**Kick-off: 24 V filter fan unit for cabinet walls**

Builders of control cabinets need a fan unit that sits in the cabinet wall and blows filtered room air inside, so that the electronics stay cool and clean. We will make 60,000 a year. The fan and its motor are to be our own design.

**Fit**
- Wall: upright steel sheet of 1.5, 2, 2.5 or 3 mm with a 124 mm square cut-out. One person fits the unit from outside, without tools. Thicker walls will use ST3.5 screws.
- Outside: at most 165 mm square and 15 mm proud of the wall.
- Inside: at most 65 mm deep, measured from the wall's outer face.
- The fan must mount on the 104.8 mm hole square of the 120 mm class, so that service can exchange it.
- Mass: at most 600 g, since the wall sheet carries it.

**Duty**
- At least 45 m³/h in free air through a clean class G3 filter.
- Continuous running in air up to 50 °C, switched by the cabinet's thermostat. The only routine service is the filter change, done from outside with a screwdriver.
- IP54 from outside.
- A 12 mm test finger must not reach the blades from either side, even with the filter out.

**Supply**
- 24 V DC, up to 10% over, from a line fused at 2 A. Running current at most 0.4 A at 24 V.
- A blocked rotor must do no damage.
- Installers connect stripped wires up to 2.5 mm² with a screwdriver, to IEC 60998-2-1. The connection must stand a 50 N pull on a wire and a 50 N push from the screwdriver.

**Making it**
We are a plastics moulder with a small motor line. Our moulds take four side slides at most, and final assembly is by hand.

---

**1. What the brief asks of the air path**

45 m³/h is 0.0125 m³/s. The air must turn upward under rain slats, pass a filter, and still leave the fan at speed. Water that gets past the slats needs its own way out, because the fan sits directly behind the filter.

**2. Depth sets the fan**

From the outside in, I stack louvres, a filter tray, the fan and a wire guard.
- The hub that covers the motor is 30.5 mm tall, so a 25 mm frame cannot hold it.
- A 38 mm frame puts the guard's ribs at most 57.6 mm behind the wall's outer face.
- A 51 mm frame would reach 70.6 mm, past the 65 mm limit.

The frame is therefore 119 x 119 x 38 mm, with M4 screws on the 104.8 mm square.

**3. Holding on to four sheet thicknesses**

Corner screws alone would need tools. Four clips moulded into the housing's side walls snap behind the sheet instead. Each has two ledges, 1 mm apart: the first takes 1.5 and 2 mm sheet, the second 2.5 and 3 mm. The wall's face then lies 1.9 to 2.4 mm from the gasket's bed, which squeezes a 3.5 mm foam gasket by 31 to 46%.

The clips are 1.3 mm thick and bend 1.2 mm on the way in. With a rigid root the strain is 1.5 x 1.3 x 1.2 / 9.7² = 2.5%; the floor gives a little and lowers it. Whether ABS V0 stands that isn't shown: its permissible strain must be looked up, and the clips thinned if it is lower.

The mass limit checks the clips. 600 g hung at the very back gives 5.9 N x 57 / 69 = 4.9 N more on the lower pair of clips and as much less on the upper pair, 69 mm above. The gasket adds an estimated 19 N over all four. The installer's 50 N push on a terminal screw governs: its downward part gives 35 x 42 / 69 = 21 N more on the lower pair. The clips' strength under all three is still to be worked out.

For thicker walls, the four corner seats have blind holes under a 0.8 mm skin, to be drilled through for ST3.5 screws. They lie outside the gasket.

**4. Keeping rain out with a simple mould**

Overlapping slats would block a straight jet, but the gaps would need slides. My slats slope outward and do not overlap, so the mould halves meet between them. Thirteen gaps of 3.25 x 112 mm give about 4,700 mm², and the air passes at 2.6 m/s.

Water caught by the 12 mm polyester mat runs to the tray's closed bottom, forward along 1° of draft, and out through two 10 mm notches outside the gasket. The fan's intake starts slightly above the lowest louvre, so a full tray spills outward first.

**5. Changing the filter**

A hinged grille would need a pivot and a separate latch. Mine snaps in with three catches, at the top and both sides. Each engages about 1 mm and has ramps both ways. A screwdriver in one of the bottom notches levers the grille off. With no catch below, it latches only upright, which keeps the drains at the bottom.

**6. Moving the air**

Seven blades climb 20 mm in 46° of turn. At 2,950 rpm the air would advance 7.7 m/s without slip. The flow needs 0.0125 / 0.0080 = 1.6 m/s through the blade ring, and the rest is in hand to build pressure against the mat. The blades' pitch is 51.4°, so they do not overlap and need no slides. Tip clearance is about 1 mm at the trailing edge.

**7. A motor that needs no service**

Brushes wear, so the motor is brushless. Its magnet ring turns outside the stator, within the hub, which leaves the space round the hub to the blades. Two 3 x 8 x 4 mm ball bearings, greased for life, sit in a brass tube that also carries heat away. Plain bearings would depend on their oil. A spring preloads the bearings with 1.3 N/mm x 3 mm = 4 N.

- Each phase has 600 turns of 0.19 mm wire. At 54 mm a turn that is 32 m and about 20 ohm, so starting takes 24 / 20 = 1.2 A, below the 2 A fuse.
- The air gap narrows from 1.0 to 0.5 mm across each pole, which parks the rotor off its dead point so that it can start.
- A blocked rotor would put 29 W into the coils. The driver is to cut off after 0.6 s and retry every 3 s. That still averages 6 W, or 7 W at 26.4 V, with no air moving; how hot the coils then get must be calculated.
- The coils may reach 87 °C, an estimate. ABS is too close to softening there, so frame and impeller are PBT with 30% glass.

**8. Getting the supply in**

Screw inserts and ribs fill the frame's corner, so the terminal block sits 22 mm beside its diagonal, facing outward at 45°. It stands 13.5 mm above the cut-out. The installer hooks the unit in top first, tilted about 25°, then swings it level. That is the price of terminals the screwdriver can reach.

**9. Guarding the blades**

The housing's floor is a grid with 4 mm slots. At the outlet, eight rings of 1.5 mm wire at 7 mm pitch leave 5.5 mm gaps.

**Making**

- Housing and grille: injection moulded ABS V0. The core reaches the wall clips through windows in the flange; three slides free the grille's catches.
- Frame: PBT-GF30 moulded round the bearing tube, with its ribs set along four slides.
- Impeller: PBT-GF30 moulded round the knurled shaft.
- Insulators, terminal body and corner cover: moulded nylon with thin, even walls.
- Gasket: polyurethane foamed in a mould. Mat and label: die cut.
- Core: stamped laminations with 2.1 mm slots, open to the winding needle.
- Yoke: drawn from 1.2 mm steel. Magnet: cut from extruded rubber-bonded ferrite.
- Tube and shaft: turned; the shaft is then hardened and ground.
- Guard: bent soft steel wire, resistance welded, then chromed.
- Terminal sleeves: drawn brass bar, sawn, drilled and tapped.
- Bought: bearings, retaining ring, screws, M4 inserts, electronic parts, wire and tape.

**Assembly**

1. Put insulators and pins on the core, wind it, and solder on the board and leads.
2. Set the inserts from between the frame's flanges, so that the screws pull them home. Fit the bearings. Pass the leads through the window and glue the stator on the tube.
3. Press the yoke into the impeller, stake three studs over it and glue in the magnet. Add the spring, insert the rotor and clip on the retaining ring.
4. Tape the leads to their spoke, screw on the terminal block and clamp the leads. Add cover and label.
5. Screw on the welded guard.
6. Bond the gasket to the housing and screw the fan on from inside the tray.
7. Lay in the mat, snap on the grille and run the unit.

**Check against the brief**

| Target | Verdict |
|---|---|
| 124 mm cut-out, four sheets, no tools | Fit met: 123.5 mm at the wall. Tilting in and clip life to be tested |
| ST3.5 screws in thicker walls | Met: four seats to drill through |
| 165 mm square, 15 mm proud | Met: 148.5 mm, at most 12.4 mm |
| 65 mm deep | Met: 57.6 mm |
| 104.8 mm holes | Met |
| 600 g | Met: 483 g |
| 45 m³/h with G3 filter | To be tested; estimate 50 to 60 |
| Continuous at 50 °C, no lubrication | To be tested |
| Filter change with a screwdriver | Met by layout; catch force, about 15 N each, to be tested, as is catch life at 1.5 x 1.5 x 1 / 11² = 1.9% strain per change |
| IP54 | To be tested |
| 12 mm finger | Met: largest openings over the blades about 6 mm |
| 0.4 A | To be tested; 8.4 W / 24 V = 0.35 A |
| 10% over-voltage, 2 A fuse, blocked rotor | To be tested; 26.4 / 20 = 1.3 A at the start |
| 2.5 mm² wire | Met: 2.8 mm bore; IEC 60998-2-1 to be tested |
| 50 N pull and push | To be tested |
| Four slides | Met |
| 60,000 a year, assembled by hand | Not shown: needs the assembly time per unit |

Weak spots still open:
- On 2.5 and 3 mm sheet the clips stay bent 0.6 mm, about 1.2% strain, and will relax. If they then hold too weakly, they need a plastic that creeps less.
- A level jet can pass between the slats, so mat and drains must deal with it. If water gets past them in the IP54 test, the slats must overlap.
- The driver's timing and voltage limit still have to be checked against its data sheet.

design.py (build123d, millimetres) builds the pieces and their assembly, and ends with product, the parts list, where each made piece names the folder of its shop programs. Its other words: bodies: what moves as one, the first standing still; joins: how the copies of a body hold; joints: a tree, each at 0 in the pose drawn; after: joints that move first; holds_by: the pair that keeps a setting, or hand, or load; loose: taken away before the rest moves; flexible: thin and springy; order: each copy with the way it comes from, and how far; show: about six seconds of the product at work; stands: false if it is held, hung or bolted down; mounted: what a wall, door or bench holds; set: formed after fitting; comes_out: pulls right out; along: threaded on before the wire is fixed; in_place: wound, tied or threaded where it sits; limbs: a latch, tab or flap that bends as part of its piece; yearly: how many are made in a year; spec: the ratings, loads, sizes and flows of such a product; tools: tool points with their payload; harnesses: wires and cables with their ends, holds and runs, cut to length. Part 1 of 2:

FILE: design.py
"""Enclosure filter fan unit, 24 V DC. In each piece z runs with the air, from the louvres into the cabinet, and y is up."""
from math import acos, atan, cos, degrees, radians, sin, sqrt, tan

from build123d import *


VOLTS, AMPS = 24, 0.35
DRAFT, BORE_DRAFT, EDGE = 1, 0.5, 0.2
QUARTERS = (0, 90, 180, 270)

# Grille; z = 0 at the back of its rim
FACE, RIM = 148.5, 2
PLATE_Z, ROOT_Z, NOSE_Z = -3.5, -5, -10
TOP_SLAT, SLAT_PITCH, SLAT_COUNT, SLAT_RISE, SLAT_LAND, SLAT_DRAFT = 67.5, 8.3, 16, 4.8, 0.5, 0.25
SLATS = [(TOP_SLAT - k * SLAT_PITCH, 0) for k in range(SLAT_COUNT)]
FOOT_Y, FLUTE_PITCH, FLUTES = TOP_SLAT - SLAT_COUNT * SLAT_PITCH, 1.2, 7
WINDOW, MULLION = 115, 1.6
COLLAR, COLLAR_Z = 118, 3.2
CATCH_W, CATCH_ROOT, CATCH_Z, CATCH_REACH, CATCH_BEND = 5, 10, 13.5, 60, 7
CATCHES = [Rot(Z=a) for a in QUARTERS[:3]]  # none below: the tray holds water there, and the grille latches only upright
PRY_X, PRY_W, PRY_H, PRY_DEPTH = -27.5, 15, 4.5, 3
DRAIN_W, DRAINS = 10, [(x, -FACE / 2) for x in (PRY_X, -PRY_X)]
DOME_R, DOME_H, DOME_Y = 10, 2.2, 65.5
HEAD_ROOM_D, HEAD_ROOM_H = 8, 3  # for the pan heads of ISO 7049 ST3.5 wall screws

# Housing, gasket and mat; z = 0 at the back of the flange
CUT_OUT, SHEETS = 124, (2, 3)  # trade cut-out 124 x 124; one ledge takes sheet of 1.5 to 2, the next of 2.5 to 3
TRAY, TRAY_FOOT, TRAY_H, WALL, FLANGE = 122.6, 123.8, 16, 2, 144
FLOOR_Z = TRAY_H - WALL
SEAT_PITCH, SEAT_D, SEAT_H = 133.5, 6, 1.6
CLIP_Y, CLIP_W, CLIP_SLOT, CLIP_T, CLIP_ROOT, CLIP_GRIP, CLIP_BEND = 34.5, 9, 12, 1.3, 14.6, 0.6, 7.5
LEDGES = [SEAT_H + sheet + 0.3 for sheet in SHEETS]  # the clips latch before the seats meet the wall
CLIP_X = TRAY / 2 - CLIP_ROOT * tan(radians(DRAFT))
HEEL_Z, HEEL_T = LEDGES[0] - 1.5, 1.1  # the heel bears on the edge of the cut-out
INTAKE, GRID_GAP, GRID_BAR, SILL_W, DAM = 114, 4, 1.5, 52, 1.5  # finger-safe slots to ISO 13857
GRID_SLOTS = [INTAKE / 2 - k * (GRID_GAP + GRID_BAR) for k in range(8)]
GASKET_OUT, GASKET_IN, GASKET_H = 142, 130.6, 3.5  # squeezed 31 to 46% when latched
MAT, MAT_T = 119, 12  # a little larger than its tray, and notched for the catches
MAT_SIDE = [(MAT / 2, -5), (WINDOW / 2, -3), (WINDOW / 2, 3), (MAT / 2, 5), (MAT / 2, MAT / 2)]

# Fan frame and cover; z = 0 at the outlet face
FAN, FAN_H, HOLE_PITCH = 119, 38, 104.8  # 120 mm fan class
FAN_FLANGE, FAN_CORNER, SEAM_Z, SEAM_STEP = 4.5, 7, -2.8, 0.15
BORE_R, DUCT_R, MOUTH, FLARE_R, FLARE_H = 57.5, 59.3, 116, 64, 12
RIB_OFFSET, RIB_TIP, MARK_AT = 5.7, 71.5, (55.5, 39)
SCREW_LAND, INSERT_HOLE, INSERT_L, SCREW_D = 4.8, 5, 4, 4
INSERT_HEAD, INSERT_HEAD_H = 6.3, 0.6
BASE_R, BOSS_R, BOSS_H, WELL_R = 25.5, 8.5, 6.8, 10.5
SPOKE_SKEW, SPOKE_OFFSET, SPOKE_W = -11, 22.5, 5
LEAD_OFFSET, LEAD_SPOKE_W, CHANNEL_W, CHANNEL_Z = 20.5, 7, 4, -3.2
LEAD_TURN, LEAD_BEND, LEAD_HOLE = -60, 5, (-37.5, 50.5)
COVER_EDGE, COVER_CORNER, COVER_END, COVER_T, COVER_GAP = 57, 42, 23, 1.2, 0.4
TAB_AT, TAB_FACE, TAB_W, TAB_T, TAB_BARB, HOOK_Z = 31, 56, 5, 0.7, 0.5, -FAN_FLANGE - 0.2
TABS = [Pos(-TAB_AT, TAB_FACE), Pos(-TAB_FACE, TAB_AT) * Rot(Z=90)]
DOWEL_AT, DOWEL_D = (-47.4, 47.4), 2.5  # keeps the cover's hooks engaged
LABEL_D, LABEL_T = 42, 0.1
BAND_AT, BAND_W, BAND_T = -34, 4, 0.3

# Motor; heights from the outlet face
BEARING_D, BEARING_W, SHAFT_D, RACE_D = 8, 4, 3, 4.8  # bearing 693
TUBE_D, TUBE_L, TUBE_Z, TUBE_BORE, NECK_D, BEARING_SEAT = 12, 22, -25, 7, 10.5, BEARING_D + 0.02  # slip fit
TUBE_END = TUBE_Z + TUBE_L
BEARINGS = (TUBE_Z, TUBE_END - BEARING_W)
SHAFT_L, SHAFT_Z, JOURNAL_D, KNURL_D, KNURL_L = 34, -35, 2.99, 3.2, 5
GROOVE_D, GROOVE_W, GROOVE_AT = 2.3, 0.65, TUBE_END - SHAFT_Z - 0.05  # DIN 6799
SPRING_D, SPRING_WIRE, SPRING_L, SPRING_FREE = 4.4, 0.4, 4, 7
CORE_R, CORE_H, CORE_Z, CORE_HUB, TOOTH, SHOE_X, SHOE_TIP, WINDING_SLOT = 19.5, 12, -21, 16, 6, 15.7, 13, 2.1
CHEEK_X, LINER, COIL_BUILD, MAGNET_WIRE, TURNS = SHOE_X - 0.1, 0.8, 3.6, 0.19, 300  # turns a tooth; copper fills 39% of a coil
PIN_D, PIN_L, PIN_R, PIN_ANGLES, POST_H = 0.8, 8.5, 9.5, (45, 135, 225, 315), 2.8  # start A, start B, finish A, finish B
BOARD_D, BOARD_HOLE, BOARD_T, BOARD_Z, PIN_HOLE, LEG_W = 45, 12.4, 1, -7, 1, 4
PEG_AT, PEG_D, PEG_HOLE = (-18, -5), 2, 2.3  # turns the stator so that its lead pads lie under the window
LEAD_PADS = [(-10, 18), (-6.5, 19.6)]  # plus and minus, along and across the lead spoke
YOKE_D, YOKE_T, YOKE_H, YOKE_BEND, YOKE_HOLE = 47.2, 1.2, 24.4, 2.5, 10
YOKE_SEAT = YOKE_D - 0.09
STUDS, STUD_D, STUD_HOLE, STUD_HEAD, STUD_HEAD_H = PolarLocations(14, 3).locations, 2, 2.2, 4, 0.8
MAGNET_D, MAGNET_BORE, MAGNET_H = YOKE_D - 2 * YOKE_T, 40, YOKE_H - YOKE_T - YOKE_BEND  # lines the cup from its bend to its rim

# Impeller; z = 0 at its inlet face
HUB_R, HUB_H, HUB_T, HUB_Z, TIP_R = 25.5, 30.5, 1.6, -36, 56.7  # hub
BLADES, BLADE_PHASE = 7, 25
BLADE_STATIONS = [(46, 3), (30, 8), (15, 14.5), (0, 23)]  # angle and height, from leading to trailing edge

# Guard; z = 0 on the outlet face
RING_WIRE, RIB_WIRE, GUARD_LIFT = 1.5, 1.8, 3.4
RING_RADII = [8.5 + 7 * k for k in range(8)]
VEE_R, CRANK_AT, CRANK_R, CRANK_ANGLE, EYE_R, EYE_ANGLE = 9, 59, 3, 45, 3.5, 285

# Terminal block to IEC 60998-2-1, 2.5 mm2; x along its sleeves, z = 0 at its base
POLE_PITCH, POLE_L, POLE_W, POLE_H = 10, 20, 7.2, 8.6
TOWER_PITCH, TOWER_D, TOWER_Z = 10.4, 6.2, 15
SLEEVE_L, SLEEVE_W, SLEEVE_H, SLEEVE_Z, WIRE_BORE, WIRE_Z = 16, 4.4, 6, 1.3, 2.8, 2.1
CLAMP_D, CLAMP_L, CLAMP_PITCH, CLAMP_POINT = 2.5, 8, 0.45, 1.8
# The block stands above the cut-out: the unit is hooked in top first, tilted 25 degrees, then swung level and pushed home
TERMINAL_AT, TERMINAL_LEAN = (-28, 59, -15), 45
BORE_Z = SLEEVE_Z + WIRE_Z
CLAMP_OPEN, CLAMP_SHUT = BORE_Z + WIRE_BORE / 2, BORE_Z - WIRE_BORE / 2 + 0.35  # a screw's point clear of the bore, and on its floor
CLAMP_ON_LEAD = CLAMP_SHUT + 0.45  # on the squeezed ferrule
WEB_L, WEB_H, FIXING_D, FIXING_L, PILOT_D = 7, 3.5, 2.2, 9.5, 1.8  # a screw through the web holds it on the duct

LEAN = atan((FACE - FAN) / 2 / (TRAY_H + FAN_H))
UNIT = Pos(Z=FACE / 2 * cos(LEAN)) * Rot(X=90 + degrees(LEAN))
OUTLET = UNIT * Pos(Z=TRAY_H + FAN_H)
CORNER = Pos(TERMINAL_AT[:2]) * Rot(Z=TERMINAL_LEAN)
BLOCK = Pos(Z=TERMINAL_AT[2]) * CORNER * Rot(X=-90)
TERMINAL = OUTLET * BLOCK
SKEW = Rot(Z=SPOKE_SKEW)
HOLES = [Rot(Z=a) * Pos(HOLE_PITCH / 2, HOLE_PITCH / 2) for a in QUARTERS]
INSERT_SEATS = [OUTLET * hole * Pos(Z=z) * Rot(Z=45) * Rot(X=a) for z, a in ((FAN_FLANGE - FAN_H, 0), (-FAN_FLANGE, 180)) for hole in HOLES]
POLES, TOWERS = (-POLE_PITCH / 2, POLE_PITCH / 2), (-TOWER_PITCH / 2, TOWER_PITCH / 2)


def level(z):
    return Plane.XY.offset(z)


def spot(place, x=0, y=0, z=0):
    return tuple((place * Pos(x, y, z)).position)


def way(place, x=0, y=0, z=0):
    return tuple(Vector(spot(place, x, y, z)) - place.position)


def air_slots():
    """The passages under the open slats, on both sides of the centre rib."""
    gap = SLAT_PITCH - SLAT_RISE
    with BuildPart() as slots:
        with BuildSketch(Plane.YZ), Locations(SLATS[2:-1]):
            Polygon((-gap - 0.1, PLATE_Z), (-gap, ROOT_Z), (-SLAT_DRAFT, ROOT_Z), (-0.1, NOSE_Z + 2), (3.2, PLATE_Z - 1), (3.3, PLATE_Z), align=None)
        extrude(amount=WINDOW / 2)
        with BuildSketch(Plane.XZ):
            Polygon((MULLION / 2, PLATE_Z), (MULLION / 2 + 0.2, NOSE_Z), (WINDOW / 2 - 0.3, NOSE_Z), (WINDOW / 2 - 0.1, PLATE_Z), align=None)
        extrude(amount=FACE, both=True, mode=Mode.INTERSECT)
        mirror(about=Plane.YZ)
    return slots.part


def coring():
    half, groove = FACE / 2, [(1.1, PLATE_Z), (1.2, ROOT_Z - 1.8), (3.2, PLATE_Z - 1), (3.3, PLATE_Z)]
    with BuildPart() as hollows:  # closed slats and foot are hollow from behind
        with BuildSketch(Plane.YZ):
            with Locations(SLATS):
                Polygon(groove, align=None)
            Polygon((RIM + 0.1 - half, PLATE_Z), (RIM + 0.2 - half, NOSE_Z + WALL), (FOOT_Y, NOSE_Z + WALL), (FOOT_Y + 4, PLATE_Z), align=None)
        extrude(amount=half - 3, both=True)
        Box(COLLAR + 2, COLLAR + 2, FACE, mode=Mode.SUBTRACT)
        with GridLocations(GASKET_IN + DAM, 2 * CLIP_Y, 2, 2):  # ribs that meet the dams round the wall clips
            Box(DAM, CLIP_SLOT + 2 * DAM, FACE, mode=Mode.SUBTRACT)
        with BuildSketch(Plane.YZ), Locations(SLATS[-1]):
            Polygon(groove, align=None)
        extrude(amount=WINDOW / 2 - 1, both=True)
        with Locations((PRY_X, -half, NOSE_Z)):
            Box(PRY_W + 3, 2 * PRY_H + 3, 2 * PRY_DEPTH + 3, mode=Mode.SUBTRACT)
        with BuildSketch(level(-WALL)), Locations((0, SEAT_PITCH / 2)), GridLocations(SEAT_PITCH, 0, 2, 1):  # under the domes
            Circle(HEAD_ROOM_D / 2)
        extrude(amount=-HEAD_ROOM_H)
    return hollows.part


def drains():
    """Notches in collar and rim let water out; the one behind the pry recess also takes a blade that levers on the flange"""
    with BuildPart() as notches:
        with BuildSketch(level(PLATE_Z)), Locations(DRAINS):
            Rectangle(DRAIN_W, FACE - WINDOW + 1)
        extrude(amount=COLLAR_Z - PLATE_Z, taper=-DRAFT)
    return notches.part


def make_grille():
    half, inner, outer = FACE / 2, WINDOW / 2, COLLAR / 2
    with BuildPart() as catch:  # ramps both ways, so that the grille can be prised off
        with BuildSketch(Plane.XZ):
            Polygon((inner - 0.05, PLATE_Z), (CATCH_REACH + 0.15, PLATE_Z), (CATCH_REACH + 0.05, 0), (outer + 0.05, 0),
                    (outer - 0.15, CATCH_Z - 0.05), (CATCH_REACH, CATCH_Z + 0.7), (outer - 0.2, TRAY_H - 0.3),
                    (inner + 0.15, TRAY_H - 0.3), align=None)
        extrude(amount=CATCH_ROOT, both=True)
        with BuildSketch(Plane.YZ), Locations((0, PLATE_Z)):
            Trapezoid(CATCH_ROOT, TRAY_H - PLATE_Z, 82, align=(Align.CENTER, Align.MIN))
        extrude(amount=half, mode=Mode.INTERSECT)
    with BuildPart() as grille:
        with BuildSketch(Plane.YZ):
            Polygon((-half, 0), (0.2 - half, NOSE_Z), (FOOT_Y + SLAT_LAND, NOSE_Z), (FOOT_Y + SLAT_RISE, ROOT_Z), (TOP_SLAT, ROOT_Z),
                    (TOP_SLAT + SLAT_LAND, NOSE_Z), (half - 0.1, ROOT_Z + 0.5), (half, 0), align=None)
            with Locations(SLATS):
                Polygon((-SLAT_DRAFT, ROOT_Z), (0, NOSE_Z), (SLAT_LAND, NOSE_Z), (SLAT_RISE, ROOT_Z), align=None)
            with Locations(((FOOT_Y - half) / 2, NOSE_Z)), GridLocations(FLUTE_PITCH, 0, FLUTES, 1):
                Rectangle(0.4, 0.4, rotation=45, mode=Mode.SUBTRACT)
        extrude(amount=half, both=True)
        with BuildSketch(Plane.XZ):
            Polygon((-half, 0), (0.2 - half, NOSE_Z), (half - 0.2, NOSE_Z), (half, 0), align=None)
        extrude(amount=FACE, both=True, mode=Mode.INTERSECT)
        with Locations((0, DOME_Y, ROOT_Z - DOME_H + DOME_R)), GridLocations(SEAT_PITCH, 0, 2, 1):  # domes over the upper screw seats
            Sphere(DOME_R, arc_size2=-48, align=None)
        with BuildSketch():
            Rectangle(FACE - 2 * RIM, FACE - 2 * RIM)
        extrude(amount=PLATE_Z, taper=DRAFT, mode=Mode.SUBTRACT)
        add(coring(), mode=Mode.SUBTRACT)
        add(air_slots(), mode=Mode.SUBTRACT)
        with Locations((PRY_X, -half, NOSE_Z + PRY_DEPTH)):  # pry recess with its two slots
            Box(PRY_W, 2 * PRY_H, PRY_DEPTH, align=(Align.CENTER, Align.CENTER, Align.MAX), mode=Mode.SUBTRACT)
            with Locations((0, PRY_H - 1.2)), GridLocations(PRY_W / 2, 0, 2, 1):
                Box(4, 1.2, 4, mode=Mode.SUBTRACT)
        with BuildSketch(level(PLATE_Z)):  # collar that presses the rim of the mat
            Rectangle(COLLAR, COLLAR)
            Rectangle(WINDOW, WINDOW, mode=Mode.SUBTRACT)
        extrude(amount=COLLAR_Z - PLATE_Z, taper=DRAFT)
        add(drains(), mode=Mode.SUBTRACT)
        with Locations(CATCHES):
            add(catch)
    return grille.part


def tray_room():
    """All that is hollow in the housing from the grille's side."""
    slot, edge = CLIP_SLOT / 2, CUT_OUT / 2
    with BuildPart() as clips:  # each leans out from its root to its heel and two ledges, and bears the gasket's load as a strut
        with BuildSketch(Plane.XZ):
            Polygon((CLIP_X - CLIP_T - 0.4, CLIP_ROOT), (CLIP_X - CLIP_T + 0.05, CLIP_ROOT - 0.5), (edge - HEEL_T, HEEL_Z), (edge - 0.1, HEEL_Z),
                    (edge, LEDGES[0]), (edge + CLIP_GRIP, LEDGES[0]), (edge + CLIP_GRIP, LEDGES[1]), (FLANGE / 2, LEDGES[1]),
                    (FLANGE / 2, CLIP_ROOT), align=None)
        extrude(amount=TRAY, both=True)
        with BuildSketch(level(CLIP_ROOT)), Locations((edge, 0)), GridLocations(0, 2 * CLIP_Y, 1, 2):
            Rectangle(CLIP_W, CLIP_W)
        extrude(amount=-CLIP_ROOT, taper=DRAFT, mode=Mode.INTERSECT)
    with BuildPart() as relief:  # frees two wall clips
        with BuildSketch(Plane.YZ.offset(WINDOW / 2)), GridLocations(2 * CLIP_Y, 0, 2, 1):
            Polygon((-slot, PLATE_Z), (slot, PLATE_Z), (slot - 0.2, CLIP_ROOT), (-slot + 0.2, CLIP_ROOT), align=None)
        extrude(amount=(GASKET_IN - WINDOW) / 2)
        add(clips, mode=Mode.SUBTRACT)
    with BuildPart() as room:
        with BuildSketch(level(PLATE_Z)):
            RectangleRounded(FLANGE - 3, FLANGE - 3, 1.5)
            with Locations(DRAINS):
                Rectangle(DRAIN_W, DRAIN_W)
            with GridLocations(WINDOW, 2 * CLIP_Y, 2, 2):  # dams shut the clips' windows against the grille
                Rectangle(GASKET_IN - WINDOW + 2 * DAM, CLIP_SLOT + 2 * DAM, mode=Mode.SUBTRACT)
            RectangleRounded(TRAY - 2 * WALL, TRAY - 2 * WALL, 0.6)
        extrude(amount=-WALL - PLATE_Z)
        with BuildSketch(level(-WALL)):
            RectangleRounded(TRAY - 2 * WALL, TRAY - 2 * WALL, 0.6)
        extrude(amount=TRAY_H, taper=DRAFT)
        with BuildSketch(level(-WALL)):  # blind screw holes; notches for the feet of the grille's catches
            with GridLocations(SEAT_PITCH, SEAT_PITCH, 2, 2):
                Circle(1.75)
            with Locations(CATCHES), Locations((CATCH_REACH - 0.6, 0)):
                Rectangle(2, CATCH_ROOT + 0.5)
        extrude(amount=WALL + 0.3)
        with PolarLocations(0, 2):
            add(relief)
    return room.part


def make_housing():
    reach = CUT_OUT / 2 + 2 * CLIP_GRIP
    with BuildPart() as housing:
        with BuildSketch(level(PLATE_Z)):
            RectangleRounded(FLANGE, FLANGE, 3)
        extrude(amount=0.5 - PLATE_Z, taper=DRAFT)
        with BuildSketch():  # bed of the gasket
            RectangleRounded(GASKET_OUT, GASKET_OUT, 2)
        extrude(amount=1, mode=Mode.SUBTRACT)
        with BuildSketch():
            RectangleRounded(TRAY, TRAY, 2)
        extrude(amount=TRAY_H, taper=DRAFT)
        fillet(housing.edges().group_by(Axis.Z)[-1], 1)
        with BuildSketch():  # the tray's foot swells to centre it in the cut-out
            RectangleRounded(TRAY_FOOT, TRAY_FOOT, 2.6)
        extrude(amount=10, taper=5)
        with BuildSketch(), GridLocations(SEAT_PITCH, SEAT_PITCH, 2, 2):  # screw seats, which stop the push into the wall
            Circle(SEAT_D / 2)
        extrude(amount=SEAT_H)
        with Locations((0, 0, SEAT_H)), GridLocations(SEAT_PITCH, SEAT_PITCH, 2, 2):
            Cylinder(2, 1, mode=Mode.SUBTRACT)
        with BuildSketch(Plane.XZ.offset(CLIP_Y), Plane.XZ.offset(-CLIP_Y)):  # barbs of the wall clips
            Polygon((CLIP_X - 1, HEEL_Z), (reach, HEEL_Z), (reach, LEDGES[1]), (reach - 0.1, LEDGES[1] + 0.6), (CLIP_X + 0.4, LEDGES[1] + 4.6),
                    (CLIP_X, CLIP_ROOT), align=None)
            mirror(about=Plane.YZ)
        extrude(amount=CLIP_W / 2, both=True)
        add(tray_room(), mode=Mode.SUBTRACT)
        with BuildSketch(level(FLOOR_Z)):  # floor grid and fan screw holes
            for r in GRID_SLOTS:
                Circle(r)
                Circle(r - GRID_GAP, mode=Mode.SUBTRACT)
                if r == INTAKE / 2:  # a sill above the lowest louvre keeps water from the fan
                    Rectangle(SILL_W, INTAKE, align=(Align.CENTER, Align.MAX), mode=Mode.SUBTRACT)
            with PolarLocations(0, 6, 15, 180):
                Rectangle(TRAY, WALL, mode=Mode.SUBTRACT)
            with Locations(HOLES):
                Circle((SCREW_D + 0.5) / 2)
        extrude(amount=WALL, mode=Mode.SUBTRACT)
        with BuildSketch(level(CATCH_Z)), Locations(CATCHES), Locations((INTAKE / 2 - 0.5, 0)):  # windows for the grille's catches
            Rectangle(6, CATCH_W + 1, align=(Align.MIN, Align.CENTER))
        extrude(amount=TRAY_H, mode=Mode.SUBTRACT)
    return housing.part


def make_gasket():
    with BuildSketch() as inside:
        Rectangle(GASKET_IN, GASKET_IN)
        chamfer(inside.vertices(), 9)
        fillet(inside.vertices(), 4)
    with BuildPart() as gasket:
        with BuildSketch() as band:
            Rectangle(GASKET_OUT, GASKET_OUT)
            chamfer(band.vertices(), 9.5)
            with GridLocations(SEAT_PITCH, SEAT_PITCH, 2, 2):
                Circle(SEAT_D / 2 + 0.1, mode=Mode.SUBTRACT)
            fillet(band.vertices(), 2.5)
            add(inside, mode=Mode.SUBTRACT)
        extrude(amount=GASKET_H)
        fillet(gasket.edges().group_by(Axis.Z)[-1], 2)
    return gasket.part


def mat_outline():
    return [spot(Rot(Z=a), *corner)[:2] for a in QUARTERS for corner in MAT_SIDE]


def make_mat():
    with BuildPart() as mat:
        with BuildSketch():
            Polygon(mat_outline(), align=None)
        extrude(amount=MAT_T)
    return mat.part


def cover_outline():
    with BuildSketch() as outline:
        Polygon((-COVER_END, COVER_EDGE), (-COVER_CORNER, COVER_EDGE), (-COVER_EDGE, COVER_CORNER), (-COVER_EDGE, COVER_END),
                (-COVER_END, COVER_END), align=None)
        Circle(DUCT_R, mode=Mode.SUBTRACT)
    return outline.sketch


def spider():
    """The motor base with its four tangent spokes; the wide one carries the leads."""
    with BuildSketch() as plan:
        for a in QUARTERS:
            with Locations(Rot(Z=a) * SKEW * Pos(0, SPOKE_OFFSET if a else LEAD_OFFSET)):
                Rectangle(FLARE_R, SPOKE_W if a else LEAD_SPOKE_W, align=(Align.MAX, Align.CENTER))
        Circle(FLARE_R + 0.5, mode=Mode.INTERSECT)
        Circle(BASE_R)
    return plan.sketch


def lead_channel():
    with BuildPart() as channel:
        with BuildSketch():
            with BuildLine():
                FilletPolyline(spot(SKEW, -10, LEAD_OFFSET), spot(SKEW, LEAD_TURN, LEAD_OFFSET), LEAD_HOLE, radius=LEAD_BEND)
                offset(amount=CHANNEL_W / 2)
            make_face()
        extrude(amount=CHANNEL_Z)
    return channel.part


def ring_well():
    """Under the label: room for the retaining ring and its pliers beside the shaft"""
    with BuildPart() as well:
        with Locations((0, 0, TUBE_END)):
            Cone(WELL_R, WELL_R + 0.3, -TUBE_END, align=None)
    return well.part


def flange_notch():
    """In the back of the outlet flange, beside the terminal block."""
    with BuildPart() as notch:
        with BuildSketch(level(-FAN_FLANGE)), Locations((-TAB_AT, FAN / 2)):
            Polygon((-4.5, 0.5), (-1.5, -2), (6.5, -2), (6.5, 0.5), align=None)
        extrude(amount=FAN_FLANGE + SEAM_Z - 0.2)
    return notch.part


def terminal_seat():
    """A screw boss, a rail under each pole and a key between the poles"""
    with BuildPart() as seat:
        with BuildSketch():
            Circle(2.7)
            with GridLocations(0, POLE_PITCH, 1, 2):
                Rectangle(WEB_L, 1.6)
        extrude(amount=-10, taper=-DRAFT)
        with BuildSketch(level(2)), Locations((-WEB_L, 0)):
            Rectangle(4, POLE_PITCH - POLE_W - 0.3)
        extrude(amount=-8, taper=-DRAFT)
    return BLOCK * seat.part


def make_frame():
    back, waist = FAN_FLANGE - FAN_H, FAN_H - 2 * FAN_FLANGE
    covered = (Align.MAX, Align.MIN, Align.CENTER)
    with BuildPart() as shoulders:  # the duct swells round the outlet flares
        with Locations((0, 0, -FLARE_H - 1)):
            Cone(DUCT_R - 0.2, FLARE_R, FLARE_H + 1 - FAN_FLANGE, align=None)
        Box(FAN, FAN, FAN, mode=Mode.INTERSECT)
        Box(FAN, FAN, FAN, align=covered, mode=Mode.SUBTRACT)
    with BuildPart() as passage:
        with Locations((0, 0, -FLARE_H)):  # outlet flares in the three open corners
            Cone(BORE_R - 0.2, FLARE_R, FLARE_H, align=None)
        Box(FAN, FAN, FAN, align=covered, mode=Mode.SUBTRACT)
        extrude(level(-FAN_FLANGE) * spider(), -FLARE_H, mode=Mode.SUBTRACT)
        with Locations((0, 0, -FAN_H)):  # inlet flare
            Cone(BORE_R + 4.5, BORE_R, 6, align=None)
        with BuildSketch(Plane.XZ) as flats:
            Polygon(*[(s * (MOUTH / 2 + e), z) for s in (1, -1) for e, z in ((0.1, -FAN_H), (-0.2, -FAN_H / 2), (0.1, 0))[::s]], align=None)
        extrude(amount=FAN, both=True, mode=Mode.INTERSECT)
        extrude(Rot(Z=90) * flats.sketch, FAN, both=True, mode=Mode.INTERSECT)
        with BuildSketch(Plane.XZ):
            Polygon((0, -FAN_H), (BORE_R + 0.3, -FAN_H), (BORE_R, -FAN_FLANGE), (BORE_R + 0.1, 0), (0, 0), align=None)
        revolve()
    with BuildSketch() as pockets:
        Rectangle(FAN / 2 - 2.2, FAN / 2 - 2.2, align=Align.MIN)
        Circle(FLARE_R + 1.5, mode=Mode.SUBTRACT)
        with Locations(HOLES[0] * Pos(-SCREW_LAND, -SCREW_LAND)):
            RectangleRounded(20, 20, SCREW_LAND, align=Align.MIN, mode=Mode.SUBTRACT)
        fillet(pockets.vertices().sort_by_distance((FAN, 0, 0))[:2] + pockets.vertices().sort_by_distance((0, FAN, 0))[:2], 0.8)
    with BuildPart() as frame:
        for z, height, step in ((-FAN_FLANGE, FAN_FLANGE + SEAM_Z, 0), (SEAM_Z, -SEAM_Z, SEAM_STEP), (back, -FAN_FLANGE, 0)):
            with BuildSketch(level(z)):  # flanges; a seam runs round the one at the outlet
                RectangleRounded(FAN - 2 * step, FAN - 2 * step, FAN_CORNER - step)
            extrude(amount=height, taper=DRAFT)
        with Locations((0, 0, back)):
            Cylinder(DUCT_R, waist, align=None)
            Cone(DUCT_R + 2, DUCT_R - 0.2, 3, align=None)
        Box(FAN, FAN, FAN, mode=Mode.INTERSECT)
        add(shoulders)
        with BuildSketch(level(back)), PolarLocations(0, 4, 45), GridLocations(0, 2 * RIB_OFFSET, 1, 2):  # corner ribs
            Polygon((BORE_R, -1), (RIB_TIP, -0.6), (RIB_TIP, 0.6), (BORE_R, 1), align=None)
        extrude(amount=waist)
        add(terminal_seat())
        add(passage, mode=Mode.SUBTRACT)
        add(flange_notch(), mode=Mode.SUBTRACT)
        with Locations(BLOCK):
            Hole(PILOT_D / 2, FIXING_L - WEB_H + 0.7)
        extrude(level(-FAN_FLANGE) * spider(), FAN_FLANGE - COVER_T, taper=3)
        with BuildSketch(), Locations([Rot(Z=a) * SKEW * Pos(2 - BORE_R, SPOKE_OFFSET) for a in QUARTERS[1:]]):  # cored spoke ends
            Rectangle(5, SPOKE_W / 2)
        extrude(amount=-FAN_FLANGE, mode=Mode.SUBTRACT)
        with BuildSketch(Plane.XZ):  # face of the motor base
            Polygon((0, -WALL), (BASE_R - 0.2, -WALL), (BASE_R - 0.7, 0), (0, 0), align=None)
        revolve()
        with Locations((0, 0, -FAN_FLANGE)):
            Cone(BASE_R - 1.8, BASE_R - 2, FAN_FLANGE - WALL, align=None, mode=Mode.SUBTRACT)
        with Locations((0, 0, -BOSS_H)):
            Cone(BOSS_R - 0.2, BOSS_R, BOSS_H, align=None)
        with Locations((0, 0, TUBE_END - WALL)):
            Cone(WELL_R + WALL - 0.5, WELL_R + WALL, WALL - TUBE_END, align=None)
        add(ring_well(), mode=Mode.SUBTRACT)
        Hole(TUBE_D / 2)
        with Locations((*PEG_AT, BOARD_Z - BOARD_T)):
            Cone(PEG_D / 2, PEG_D / 2 + 0.15, BOARD_T - BOARD_Z, align=None)
        with BuildSketch():  # corner pockets; two are cut short by a land with a round mark
            with Locations(Rot(Z=0), Rot(Z=180), Rot(Z=270)):
                add(pockets)
            with PolarLocations(0, 2), Locations(MARK_AT), Locations((0, -3.5)):
                Rectangle(16, 16, mode=Mode.SUBTRACT)
        extrude(amount=WALL - FAN_FLANGE, mode=Mode.SUBTRACT)
        with PolarLocations(0, 2), Locations(MARK_AT):
            Cylinder(3, 0.5, mode=Mode.SUBTRACT)
        with BuildSketch(level(-FAN_FLANGE), level(-FAN_H)), Locations(HOLES):  # seats of the M4 inserts
            Circle(INSERT_HOLE / 2)
        extrude(amount=FAN_FLANGE, mode=Mode.SUBTRACT)
        with BuildSketch():  # seat of the cover
            add(cover_outline())
            offset(amount=COVER_GAP, kind=Kind.INTERSECTION)
            with Locations(TABS):
                Rectangle(TAB_W + 1.5, 4.4)
        extrude(amount=-COVER_T, mode=Mode.SUBTRACT)
        add(lead_channel(), mode=Mode.SUBTRACT)
        with BuildSketch():  # window over the solder pads, holes for the leads and for the cover's dowel and tabs
            with Locations(SKEW * Pos(-9.5, LEAD_OFFSET - 1.3)):
                RectangleRounded(11, 6, 1)
            with Locations(CORNER * Pos(-POLE_L / 2, 0.6)):
                Rectangle(10.5, CHANNEL_W + 0.8, align=(Align.MAX, Align.CENTER))
            with Locations(DOWEL_AT):
                Circle(DOWEL_D / 2)
            with Locations(TABS):
                Rectangle(TAB_W + 0.5, TAB_T + TAB_BARB + 0.3, align=(Align.CENTER, Align.MAX))
        extrude(amount=-FAN_FLANGE, mode=Mode.SUBTRACT)
    return frame.part


def make_cover():
    with BuildPart() as cover:
        with BuildSketch():
            add(cover_outline())
            with Locations(TABS):
                Rectangle(TAB_W + 1.5, 2, align=(Align.CENTER, Align.MIN), mode=Mode.SUBTRACT)
        extrude(amount=-COVER_T)
        with BuildSketch(*[Plane(tab * Plane.YZ.location) for tab in TABS]):
            Polygon((0, 0), (-TAB_T, 0), (-TAB_T, HOOK_Z - 1.6), (0, HOOK_Z - 1.6), (TAB_BARB, HOOK_Z - 0.3), (TAB_BARB, HOOK_Z),
                    (0, HOOK_Z), align=None)
        extrude(amount=TAB_W / 2, both=True)
        with BuildSketch(level(-COVER_T)), Locations(DOWEL_AT):
            Circle(DOWEL_D / 2 - 0.1)
        extrude(amount=-3)
    return cover.part


def make_disc(d, height, bore=0):
    with BuildPart() as disc:
        with BuildSketch():
            Circle(d / 2)
            if bore:
                Circle(bore / 2, mode=Mode.SUBTRACT)
        extrude(amount=height)
    return disc.part


def make_insert():
    """Set from between the flanges, so that its screw pulls the head onto the plastic. The knurl has melted into the hole's wall."""
    with BuildPart() as insert:
        add(make_disc(INSERT_HEAD, INSERT_HEAD_H, SCREW_D))
        add(make_disc(INSERT_HOLE, -INSERT_L, SCREW_D))
    return insert.part


def make_label():
    return make_disc(LABEL_D, LABEL_T)


def make_band():
    """Tape round the lead spoke."""
    with BuildPart() as band:
        with BuildSketch(Plane.YZ):
            RectangleRounded(LEAD_SPOKE_W + 2 * BAND_T, FAN_FLANGE - COVER_T + 2 * BAND_T, BAND_T)
            Rectangle(LEAD_SPOKE_W, FAN_FLANGE - COVER_T, mode=Mode.SUBTRACT)
        extrude(amount=BAND_W / 2, both=True)
    return band.part


def make_tube():
    with BuildPart() as tube:
        for d, z in ((TUBE_D, CORE_Z + CORE_H / 2), (NECK_D, TUBE_Z)):
            with BuildSketch(level(z)):
                Circle(d / 2)
                Circle(TUBE_BORE / 2, mode=Mode.SUBTRACT)
            extrude(amount=TUBE_END - z)
        with Locations([(0, 0, z) for z in BEARINGS]):
            Cylinder(BEARING_SEAT / 2, BEARING_W, align=None, mode=Mode.SUBTRACT)
        rims = tube.edges().filter_by(GeomType.CIRCLE).group_by(Axis.Z)
        chamfer(rims[0] + rims[-1], EDGE)
    return tube.part


def make_outer_ring():
    """With its two shields, which stand back from the faces."""
    with BuildPart() as ring:
        add(make_disc(BEARING_D, BEARING_W, TUBE_BORE - 0.2))
        with Locations((0, 0, 0.3)):
            add(make_disc(BEARING_D, BEARING_W - 0.6, RACE_D + 0.1))
    return ring.part


def make_core():
    slot = WINDING_SLOT / sqrt(2)
    flank = [(SHOE_X, CORE_HUB / 2 + 0.5), (SHOE_TIP, SHOE_TIP - slot), (CORE_R, CORE_R - slot)]
    with BuildSketch() as shoe:  # narrow slots and an off-centre face park the rotor about 15 degrees past its dead point
        with Locations((-0.3, 0.4)):
            Circle(CORE_R)
        Polygon([(x, -y) for x, y in flank] + flank[::-1], align=None, mode=Mode.INTERSECT)
    with BuildPart() as core:
        with BuildSketch():
            Rectangle(CORE_HUB, CORE_HUB)
            with PolarLocations(0, 4):
                Rectangle(SHOE_X, TOOTH, align=(Align.MIN, Align.CENTER))
                add(shoe)
            Circle(NECK_D / 2 + 0.05, mode=Mode.SUBTRACT)
        extrude(amount=CORE_H / 2, both=True)
    return core.part


def core_room():
    with BuildPart() as room:
        with BuildSketch():
            Rectangle(CORE_HUB + 0.2, CORE_HUB + 0.2)
            with PolarLocations(0, 2, angular_range=180):
                Rectangle(2 * CORE_R, TOOTH + 0.2)
        extrude(amount=CORE_H / 2, taper=BORE_DRAFT)
    return room.part


def make_insulator():
    """One half shell; z = 0 at the middle of the core."""
    deck = CORE_H / 2 + LINER
    with BuildPart() as shell:
        with BuildSketch():
            Rectangle(CORE_HUB + 2 * LINER, CORE_HUB + 2 * LINER)
            with PolarLocations(0, 2, angular_range=180):
                Rectangle(2 * CHEEK_X - LINER, TOOTH + 2 * LINER)
        extrude(amount=deck, taper=BORE_DRAFT)
        with BuildSketch(), PolarLocations(CHEEK_X - LINER / 2, 4):  # cheeks behind the pole shoes
            Rectangle(LINER, CORE_HUB)
        extrude(amount=deck + COIL_BUILD, taper=BORE_DRAFT)
        add(core_room(), mode=Mode.SUBTRACT)
        with BuildSketch(level(deck)):  # collar and pin posts
            Circle(TUBE_D / 2 + 0.1 + LINER)
            with PolarLocations(PIN_R, 4, PIN_ANGLES[0]):
                Circle(1.4)
                Circle((PIN_D - 0.01) / 2, mode=Mode.SUBTRACT)
        extrude(amount=POST_H)
        Hole(TUBE_D / 2 + 0.1)
    return shell.part


def make_board_insulator():
    """The half shell with a leg on each cheek, on which the board lies."""
    with BuildPart() as shell:
        add(make_insulator())
        with BuildSketch(level(CORE_H / 2 + LINER + COIL_BUILD)), PolarLocations(CHEEK_X - LINER / 2, 4):
            Rectangle(LINER - 0.2, LEG_W)
        extrude(amount=BOARD_Z - BOARD_T - CORE_Z - CORE_H / 2 - LINER - COIL_BUILD)
    return shell.part


def make_winding():
    """One phase: from its start pin round the +x tooth, across to the -x tooth and on to its finish pin. Both teeth take the same pole."""
    start, deck, loop = CORE_HUB / 2 + LINER, CORE_H / 2 + LINER, TUBE_D / 2 + 1.4
    with BuildPart() as winding:
        with BuildSketch(Plane.YZ.offset(start)):
            RectangleRounded(TOOTH + 2 * (LINER + COIL_BUILD), 2 * (deck + COIL_BUILD), COIL_BUILD)
            Rectangle(TOOTH + 2 * LINER, 2 * deck, mode=Mode.SUBTRACT)
        extrude(amount=CHEEK_X - LINER - start)
        mirror(about=Plane.YZ)
        pin = Vector(PIN_R, 0).rotate(Axis.Z, PIN_ANGLES[0])
        with BuildSketch(level(deck + POST_H), level(deck + POST_H).rotated((0, 0, 180))):  # start and finish, wrapped round opposite pins
            SlotCenterPoint((pin + Vector(start + 0.5, 1)) / 2, pin, 0.4)
            with Locations(pin):
                Circle(PIN_D / 2 + 0.4)
                Circle(PIN_D / 2 + 0.02, mode=Mode.SUBTRACT)
        extrude(amount=0.35)
        with BuildSketch(level(deck + POST_H / 2).rotated((0, 6, 0))):  # slanted, so that the two phases pass each other
            Circle(loop + 0.2)
            Rectangle(2 * start + 1, 0.8)
            Circle(loop - 0.2, mode=Mode.SUBTRACT)
            split(bisect_by=Plane.XZ)
        extrude(amount=0.2, both=True)
    return winding.part


def make_pin():
    """Its pointed end is knurled."""
    with BuildPart() as pin:
        Cylinder(PIN_D / 2, PIN_L, align=None)
        chamfer(pin.edges().sort_by(Axis.Z)[0], EDGE / 2)
    return pin.part


def make_board():
    with BuildPart() as board:
        with BuildSketch():
            Circle(BOARD_D / 2)
            Circle(BOARD_HOLE / 2, mode=Mode.SUBTRACT)
            with Locations([Rot(Z=-a) * Pos(PIN_R, 0) for a in PIN_ANGLES]):
                Circle(PIN_HOLE / 2, mode=Mode.SUBTRACT)
            with Locations((PEG_AT[0], -PEG_AT[1])):
                Circle(PEG_HOLE / 2, mode=Mode.SUBTRACT)
        extrude(amount=BOARD_T)
    return board.part


def blade_loft(below, above):
    """A solid through the blade's stations; below and above are its reach from the camber line, at root and tip."""
    with BuildPart() as blade:
        for angle, z in BLADE_STATIONS:
            with BuildSketch(Plane.XZ.rotated((0, 0, angle))):
                Polygon((HUB_R - 3, z - below[0]), (TIP_R + 2, z - below[1]), (TIP_R + 2, z + above[1]), (HUB_R - 3, z + above[0]), align=None)
        loft()
        Cone(TIP_R - 0.4, TIP_R, HUB_H, align=None, rotation=(0, 0, 180), mode=Mode.INTERSECT)
    return blade.part


def blade_lee():
    """The room downstream of one blade."""
    return blade_loft((0, 0), (HUB_H, HUB_H))


def make_impeller(head=STUD_HEAD):
    """With the heads of its studs staked over the yoke; as moulded, head is STUD_D."""
    blade, inside = blade_loft((1.4, 0.8), (1.4, 0.8)), YOKE_D / 2 + 0.2
    with BuildPart() as pad:  # behind a blade the hub is drafted the other way
        Cone(HUB_R + 0.5, HUB_R + 0.1, HUB_H, align=None, rotation=(0, 0, 180))
        add(blade_lee(), mode=Mode.INTERSECT)
    seat, foot = YOKE_SEAT / 2, HUB_T + YOKE_BEND + YOKE_T
    with BuildPart() as lining:  # a straight band centres the yoke and ribs guide it
        with BuildSketch(level(foot)), PolarLocations(inside, BLADES, 10):
            Rectangle(1.4, 1.2)
        extrude(amount=YOKE_H / 2)
        with Locations((0, 0, foot)):
            Cone(seat + 0.03, seat + 0.16, YOKE_H / 2, align=None, mode=Mode.SUBTRACT)
        with BuildSketch(Plane.XZ):
            Polygon((seat - 0.5, HUB_T), (seat, foot - 0.3), (seat, foot + 2.5), (inside + 0.5, foot + 2.5), (inside + 0.5, HUB_T), align=None)
        revolve()
    with BuildPart() as impeller:
        Cone(HUB_R - 0.4, HUB_R, HUB_H, align=None, rotation=(0, 0, -3))
        fillet(impeller.edges().sort_by(Axis.Z)[0], 1.4)
        with PolarLocations(0, BLADES):
            add(blade)
            add(pad)
        with Locations((0, 0, HUB_T)):
            Cone(inside, inside + 0.35, HUB_H - HUB_T, align=None, mode=Mode.SUBTRACT)
            Cone(3.6, 3.4, TUBE_Z - SPRING_L - HUB_Z - HUB_T, align=None)
        add(lining)
        for d, z, height in ((STUD_D, HUB_T, YOKE_T), (head, HUB_T + YOKE_T, STUD_HEAD_H * (STUD_HEAD / head) ** 2)):
            with BuildSketch(level(z)), Locations(STUDS):
                Circle(d / 2)
            extrude(amount=height)
        with Locations((0, 0, SHAFT_Z - HUB_Z)):
            add(make_shaft(), mode=Mode.SUBTRACT)
    return impeller.part


def make_shaft():
    with BuildPart() as shaft:
        Cylinder(JOURNAL_D / 2, SHAFT_L, align=None)
        chamfer(shaft.edges().sort_by(Axis.Z)[-1], EDGE)
        Cylinder(KNURL_D / 2, KNURL_L, align=None)
        with BuildSketch(level(GROOVE_AT)):
            Circle(SHAFT_D)
            Circle(GROOVE_D / 2, mode=Mode.SUBTRACT)
        extrude(amount=GROOVE_W, mode=Mode.SUBTRACT)
    return shaft.part


def make_yoke():
    with BuildPart() as yoke:
        Cylinder(YOKE_D / 2, YOKE_H, align=None)
        fillet(yoke.edges().sort_by(Axis.Z)[0], YOKE_BEND + YOKE_T)
        offset(amount=-YOKE_T, openings=yoke.faces().sort_by(Axis.Z)[-1])
        Hole(YOKE_HOLE / 2)
        with Locations(STUDS):
            Hole(STUD_HOLE / 2)
    return yoke.part


def make_magnet():
    """Rubber-bonded ferrite, 0.24 T, four poles; pushed snugly into the yoke, which rounds and centres it."""
    return make_disc(MAGNET_D, MAGNET_H, MAGNET_BORE)


def make_ring(radius):
    with BuildPart() as ring:
        Torus(radius, RING_WIRE / 2)
    return ring.part


def rib_path():
    """The centre line of a guard rib: eye, crank, leg, vee, leg, crank, eye."""
    low, high, eye = RIB_WIRE / 2, RIB_WIRE / 2 + GUARD_LIFT, HOLE_PITCH / sqrt(2)
    swing = acos(CRANK_R / (CRANK_R + EYE_R))
    neck = eye - (CRANK_R + EYE_R) * sin(swing)
    leg = [(neck, 0, low), (CRANK_AT + GUARD_LIFT / tan(radians(CRANK_ANGLE)), 0, low), (CRANK_AT, 0, high), (VEE_R, 0, high)]
    with BuildLine(level(low)) as loop:
        JernArc((neck, 0), (1, 0), CRANK_R, degrees(swing))
        CenterArc((eye, 0), EYE_R, 90 + degrees(swing), -EYE_ANGLE)
    with BuildLine() as path:
        for side in (Rot(Z=45), Rot(Z=135)):
            FilletPolyline([spot(side, *p) for p in leg], radius=CRANK_R)
            add(side * loop.line)
        TangentArc(spot(Rot(Z=45), *leg[-1]), spot(Rot(Z=135), *leg[-1]), tangent=(-1, -1))
    return path.wire()


def make_rib():
    path = rib_path()
    with BuildPart() as rib:
        with BuildSketch(Plane(path @ 0, z_dir=path % 0)):
            Circle(RIB_WIRE / 2)
        sweep(path=path)
    return rib.part


def sleeve_pockets():
    """The halves of both sleeve pockets that open toward +x."""
    with BuildPart() as pockets:
        with BuildSketch(Plane.YZ), Locations([(y, SLEEVE_Z + SLEEVE_H / 2) for y in POLES]):
            Rectangle(SLEEVE_W + 0.1, SLEEVE_H + 0.1)
        extrude(amount=POLE_L, taper=-BORE_DRAFT)
    return pockets.part


def make_terminal_body():
    with BuildPart() as body:
        with BuildSketch(), GridLocations(0, POLE_PITCH, 1, 2):
            Rectangle(POLE_L, POLE_W)
        extrude(amount=POLE_H, taper=DRAFT)
        fillet(body.edges().group_by(Axis.Z)[-1].filter_by(Axis.X), 2.2)
        with BuildSketch():  # web with the fixing hole
            Rectangle(WEB_L, POLE_PITCH - POLE_W + 1)
            Circle(FIXING_D / 2 + 0.15, mode=Mode.SUBTRACT)
        extrude(amount=WEB_H)
        with Locations((0, 0, WEB_H)):  # room for the fixing screw's head
            Cone(FIXING_D, FIXING_D + 0.05, POLE_H - WEB_H, align=None, mode=Mode.SUBTRACT)
        with Locations((0, 0, POLE_H - 2.5)), GridLocations(TOWER_PITCH, POLE_PITCH, 2, 2):
            Cone(TOWER_D / 2 + 0.15, TOWER_D / 2, TOWER_Z - POLE_H + 2.5, align=None)
            Cone(CLAMP_D / 2 + 0.1, CLAMP_D / 2 + 0.35, TOWER_Z - POLE_H + 2.5, align=None, mode=Mode.SUBTRACT)
        with PolarLocations(0, 2):
            add(sleeve_pockets(), mode=Mode.SUBTRACT)
    return body.part


def make_sleeve():
    with BuildPart() as sleeve:
        with BuildSketch(Plane.YZ):
            Rectangle(SLEEVE_W, SLEEVE_H, align=(Align.CENTER, Align.MIN))
            with Locations((0, WIRE_Z)):
                Circle(WIRE_BORE / 2, mode=Mode.SUBTRACT)
        extrude(amount=SLEEVE_L / 2, both=True)
        with Locations((0, 0, SLEEVE_H)), GridLocations(TOWER_PITCH, 0, 2, 1):
            Hole(CLAMP_D / 2, SLEEVE_H - WIRE_Z)
    return sleeve.part


def make_clamp_screw():
    """Slotted, with a flat point; z = 0 at the point."""
    with BuildPart() as screw:
        with BuildSketch(Plane.XZ):
            Polygon((0, 0), (CLAMP_POINT / 2, 0), (CLAMP_D / 2, 1.2), (CLAMP_D / 2, CLAMP_L), (0, CLAMP_L), align=None)
        revolve()
        with Locations((0, 0, CLAMP_L)):
            Box(CLAMP_D, 0.6, 2, mode=Mode.SUBTRACT)
    return screw.part


def make_pan_screw(d, length, head_r, head_h, point, tip):
    with BuildPart() as screw:
        with BuildSketch(Plane.XZ) as section:
            Polygon((0, -length), (tip / 2, -length), (d / 2, point - length), (d / 2, 0), (head_r, 0), (head_r, head_h), (0, head_h), align=None)
            fillet(section.vertices().sort_by_distance((head_r, head_h, 0))[0], 0.55 * head_h)
        revolve()
        with BuildSketch(Plane.XZ, Plane.YZ):  # cross recess
            Polygon((-0.55 * d, head_h), (-0.15 * d, 0.3 * head_h), (0.15 * d, 0.3 * head_h), (0.55 * d, head_h), align=None)
        extrude(amount=d / 8, both=True, mode=Mode.SUBTRACT)
    return screw.part


def make_retaining_ring():
    with BuildPart() as ring:
        with BuildSketch():
            Circle(3)
            Circle(GROOVE_D / 2, mode=Mode.SUBTRACT)
            Polygon((0, -0.6), (3, -2.3), (3, 2.3), (0, 0.6), align=None, mode=Mode.SUBTRACT)
        extrude(amount=0.6)
    return ring.part

if __name__ == "__main__":
    winding, pin, rib = make_winding(), make_pin(), make_rib()
    sleeve, clamp_screw, insert = make_sleeve(), make_clamp_screw(), make_insert()
    outer_ring, inner_ring = make_outer_ring(), make_disc(RACE_D, BEARING_W, SHAFT_D)
    guard_screw, fan_screw = (make_pan_screw(SCREW_D, length, 4, 3.1, 0.5, 3.1) for length in (10, 12))
    rings = [OUTLET * Pos(Z=GUARD_LIFT - RING_WIRE / 2) * make_ring(r) for r in RING_RADII]
    assembly = Compound(children=[
        UNIT * make_housing(),  # Housing
        UNIT * make_gasket(),  # Gasket
        UNIT * make_grille(),  # Grille
        UNIT * Pos(Z=FLOOR_Z - MAT_T) * make_mat(),  # Filter mat
        OUTLET * make_frame(),  # Fan frame
        OUTLET * make_cover(),  # Corner cover
        OUTLET * make_label(),  # Label
        OUTLET * SKEW * Pos(BAND_AT, LEAD_OFFSET, -(FAN_FLANGE + COVER_T) / 2) * make_band(),  # Lead band
        OUTLET * make_tube(),  # Bearing tube
        *[OUTLET * Pos(Z=z) * outer_ring for z in BEARINGS],  # Bearing outer ring
        *[OUTLET * Pos(Z=z) * inner_ring for z in BEARINGS],  # Bearing inner ring
        OUTLET * Pos(Z=CORE_Z) * make_core(),  # Stator core
        OUTLET * Pos(Z=CORE_Z) * make_board_insulator(),  # Board insulator
        OUTLET * Pos(Z=CORE_Z) * Rot(X=180) * make_insulator(),  # Insulator
        *[OUTLET * Pos(Z=CORE_Z) * Rot(Z=a) * winding for a in (0, 90)],  # Coil pair
        *[OUTLET * Rot(Z=a) * Pos(PIN_R, 0, CORE_Z + CORE_H / 2 + LINER) * pin for a in PIN_ANGLES],  # Winding pin
        OUTLET * Pos(Z=BOARD_Z) * Rot(X=180) * make_board(),  # Circuit board
        OUTLET * Pos(Z=HUB_Z) * Rot(Z=BLADE_PHASE) * make_impeller(),  # Impeller
        OUTLET * Pos(Z=SHAFT_Z) * make_shaft(),  # Shaft
        OUTLET * Pos(Z=HUB_Z + HUB_T) * Rot(Z=BLADE_PHASE) * make_yoke(),  # Rotor yoke
        OUTLET * Pos(Z=HUB_Z + HUB_T + YOKE_H - MAGNET_H) * make_magnet(),  # Magnet ring
        OUTLET * Pos(Z=TUBE_Z - SPRING_L) * make_disc(SPRING_D, SPRING_L, SPRING_D - 2 * SPRING_WIRE),  # Preload spring
        OUTLET * Pos(Z=TUBE_END) * make_retaining_ring(),  # Retaining ring
        *[OUTLET * Rot(Z=a) * rib for a in (0, 180)],  # Guard rib
        rings[0],  # Guard ring A
        rings[1],  # Guard ring B
        rings[2],  # Guard ring C
        rings[3],  # Guard ring D
        rings[4],  # Guard ring E
        rings[5],  # Guard ring F
        rings[6],  # Guard ring G
        rings[7],  # Guard ring H
        *[OUTLET * hole * Pos(Z=RIB_WIRE) * Rot(Z=35) * guard_screw for hole in HOLES],  # Guard screw
        *[seat * insert for seat in INSERT_SEATS],  # Threaded insert
        *[UNIT * hole * Pos(Z=FLOOR_Z) * Rot(X=180) * fan_screw for hole in HOLES],  # Fan screw
        TERMINAL * Pos(Z=WEB_H) * make_pan_screw(FIXING_D, FIXING_L, 2.1, 1.8, 1.8, 0.4),  # Terminal fixing screw
        TERMINAL * make_terminal_body(),  # Terminal body
        *[TERMINAL * Pos(0, y, SLEEVE_Z) * sleeve for y in POLES],  # Terminal sleeve
        *[TERMINAL * Pos(TOWERS[0], y, CLAMP_ON_LEAD) * clamp_screw for y in POLES],  # Terminal screw
        *[TERMINAL * Pos(TOWERS[1], y, CLAMP_OPEN) * clamp_screw for y in POLES],  # Terminal screw
    ])


def made(folder, material, finish):
    return {"folder": folder, "material": material, "finish": finish}


def copies(name, count):
    return [f"{name}-{k + 1}" for k in range(count)]


def put(names, direction, travel=45):
    return {"put": names, "from": direction, "travel": travel}


def lead_way(across, pole, *between):
    """Points of one lead: from the band round the turn under the cover, through the flange and into its pole."""
    turn = OUTLET * SKEW * Pos(LEAD_TURN + LEAD_BEND * tan(radians(60)), LEAD_OFFSET + LEAD_BEND)
    side, depth = 0.6 - across, TERMINAL_AT[2] - pole
    drop = [(-17, side, LEAD_Z), (-14.4, side, -3.5), (-13.3, side, -6), *between, (-12.2, BORE_Z - 1, depth + 1.3)]
    return [spot(turn * Rot(Z=-a), 0, across - LEAD_BEND, LEAD_Z) for a in (0, 40, 80, 120)] + [spot(OUTLET * CORNER, *p) for p in drop]


def limb(name, copy, root, width, length, angle):
    """A spring arm that runs along z from its root and bends toward the fan's axis."""
    corners = [spot(root, -2, -width / 2), spot(root, 3, width / 2, length)]
    return {"name": name, "of": copy, "box": [list(map(end, *corners)) for end in (min, max)], "at": spot(UNIT * root),
            "axis": way(UNIT * root, y=-length / abs(length)), "range": [0, angle]}


INWARD, OUTWARD, LEAD_Z = way(UNIT, z=1), way(UNIT, z=-1), CHANNEL_Z + 0.8
GRILLE_OFF, MAT_OUT = 70, 35
CATCHES_FREE = {f"catch {k + 1}": CATCH_BEND for k in range(len(CATCHES))}
INSERTS, PINS = copies("Threaded insert", len(INSERT_SEATS)), copies("Winding pin", len(PIN_ANGLES))
RINGS = [f"Guard ring {letter}" for letter in "ABCDEFGH"]
BEARING = {"bought": "ball bearing 693ZZ 3x8x4", "material": "bearing steel 100Cr6", "finish": "steel"}
product = {
    "name": "Enclosure filter fan unit, 24 V DC",
    "yearly": 60000,
    "pieces": {
        "Housing": made("housing", "ABS V0", "#e4e8e4 plastic"),
        "Gasket": made("gasket", "foam", "#55565a rubber"),  # soft polyurethane foam
        "Grille": made("grille", "ABS V0", "#c2c3b4 plastic"),
        "Filter mat": made("mat", "felt", "#8d8a80 felt"),  # polyester fleece G3
        "Fan frame": made("frame", "PBT-GF30 V0", "#24232b plastic"),
        "Corner cover": made("cover", "PA6 V0", "#24232b plastic"),
        "Label": made("label", "polyester film", "#cfe3f2 plastic"),
        "Lead band": {"bought": "adhesive cloth tape 4 mm", "material": "fabric", "finish": "#cfcdbb plastic", "flexible": True},
        "Bearing tube": made("tube", "brass C360", "brass"),
        "Bearing outer ring": BEARING,
        "Bearing inner ring": BEARING,
        "Stator core": made("core", "electrical steel M400-50A", "steel"),
        "Insulator": made("insulator", "PA6 V0", "white plastic"),
        "Board insulator": made("board_insulator", "PA6 V0", "white plastic"),
        "Coil pair": made("winding", "copper winding", "copper"),
        "Winding pin": made("pin", "brass C260", "tin"),
        "Circuit board": made("board", "FR4", "green plastic"),
        "Impeller": made("impeller", "PBT-GF30 V0", "#18181c plastic") | {"set": True},
        "Shaft": made("shaft", "stainless steel 420", "steel"),
        "Rotor yoke": made("yoke", "steel DC01", "zinc steel"),
        "Magnet ring": made("magnet", "rubber NBR", "#303030 rubber"),  # magnet compound, 90% strontium ferrite in NBR
        "Preload spring": made("spring", "spring steel", "steel"),
        "Retaining ring": {"bought": "DIN6799 2.3"},
        "Guard rib": made("rib", "cold-heading steel C10C", "chrome"),
        **{name: made(f"ring_{name[-1].lower()}", "cold-heading steel C10C", "chrome") for name in RINGS},  # also butt-welded
        "Guard screw": {"bought": "ISO7045 M4x10 with locking patch", "finish": "zinc steel"},
        "Threaded insert": {"bought": "headed heat-set insert M4x4, knurl 5.5 for hole 5", "material": "brass", "finish": "brass",
                            "threads": [{"male": False, "d": SCREW_D, "pitch": 0.7, "from": [0, 0, INSERT_HEAD_H], "to": [0, 0, -INSERT_L]}]},
        "Fan screw": {"bought": "ISO7045 M4x12 with locking patch", "finish": "zinc steel"},
        "Terminal fixing screw": {"bought": "TAPPING 2.2x9.5", "finish": "zinc steel"},
        "Terminal body": made("terminal_body", "PA6 V0", "#ecebe6 plastic"),
        "Terminal sleeve": made("sleeve", "brass C360", "nickel") | {"threads": [
            {"male": False, "d": CLAMP_D, "pitch": CLAMP_PITCH, "from": [x, 0, SLEEVE_H], "to": [x, 0, WIRE_Z + 0.5]} for x in TOWERS]},
        "Terminal screw": {"bought": "slotted terminal screw M2.5x8", "material": "steel", "finish": "zinc steel",
                           "threads": [{"male": True, "d": CLAMP_D, "pitch": CLAMP_PITCH, "from": [0, 0, 0.3], "to": [0, 0, CLAMP_L]}]},
    },
    "bodies": {
        "frame": ["Housing-1"],  # with the two screws on the fan's leads, which turn only in assembly
        "rotor": ["Impeller-1", "Shaft-1", "Rotor yoke-1", "Magnet ring-1", "Preload spring-1", "Retaining ring-1", *copies("Bearing inner ring", 2)],
        "grille": ["Grille-1"],
        "mat": ["Filter mat-1"],
        "plus screw": ["Terminal screw-3"],
        "minus screw": ["Terminal screw-4"],
    },
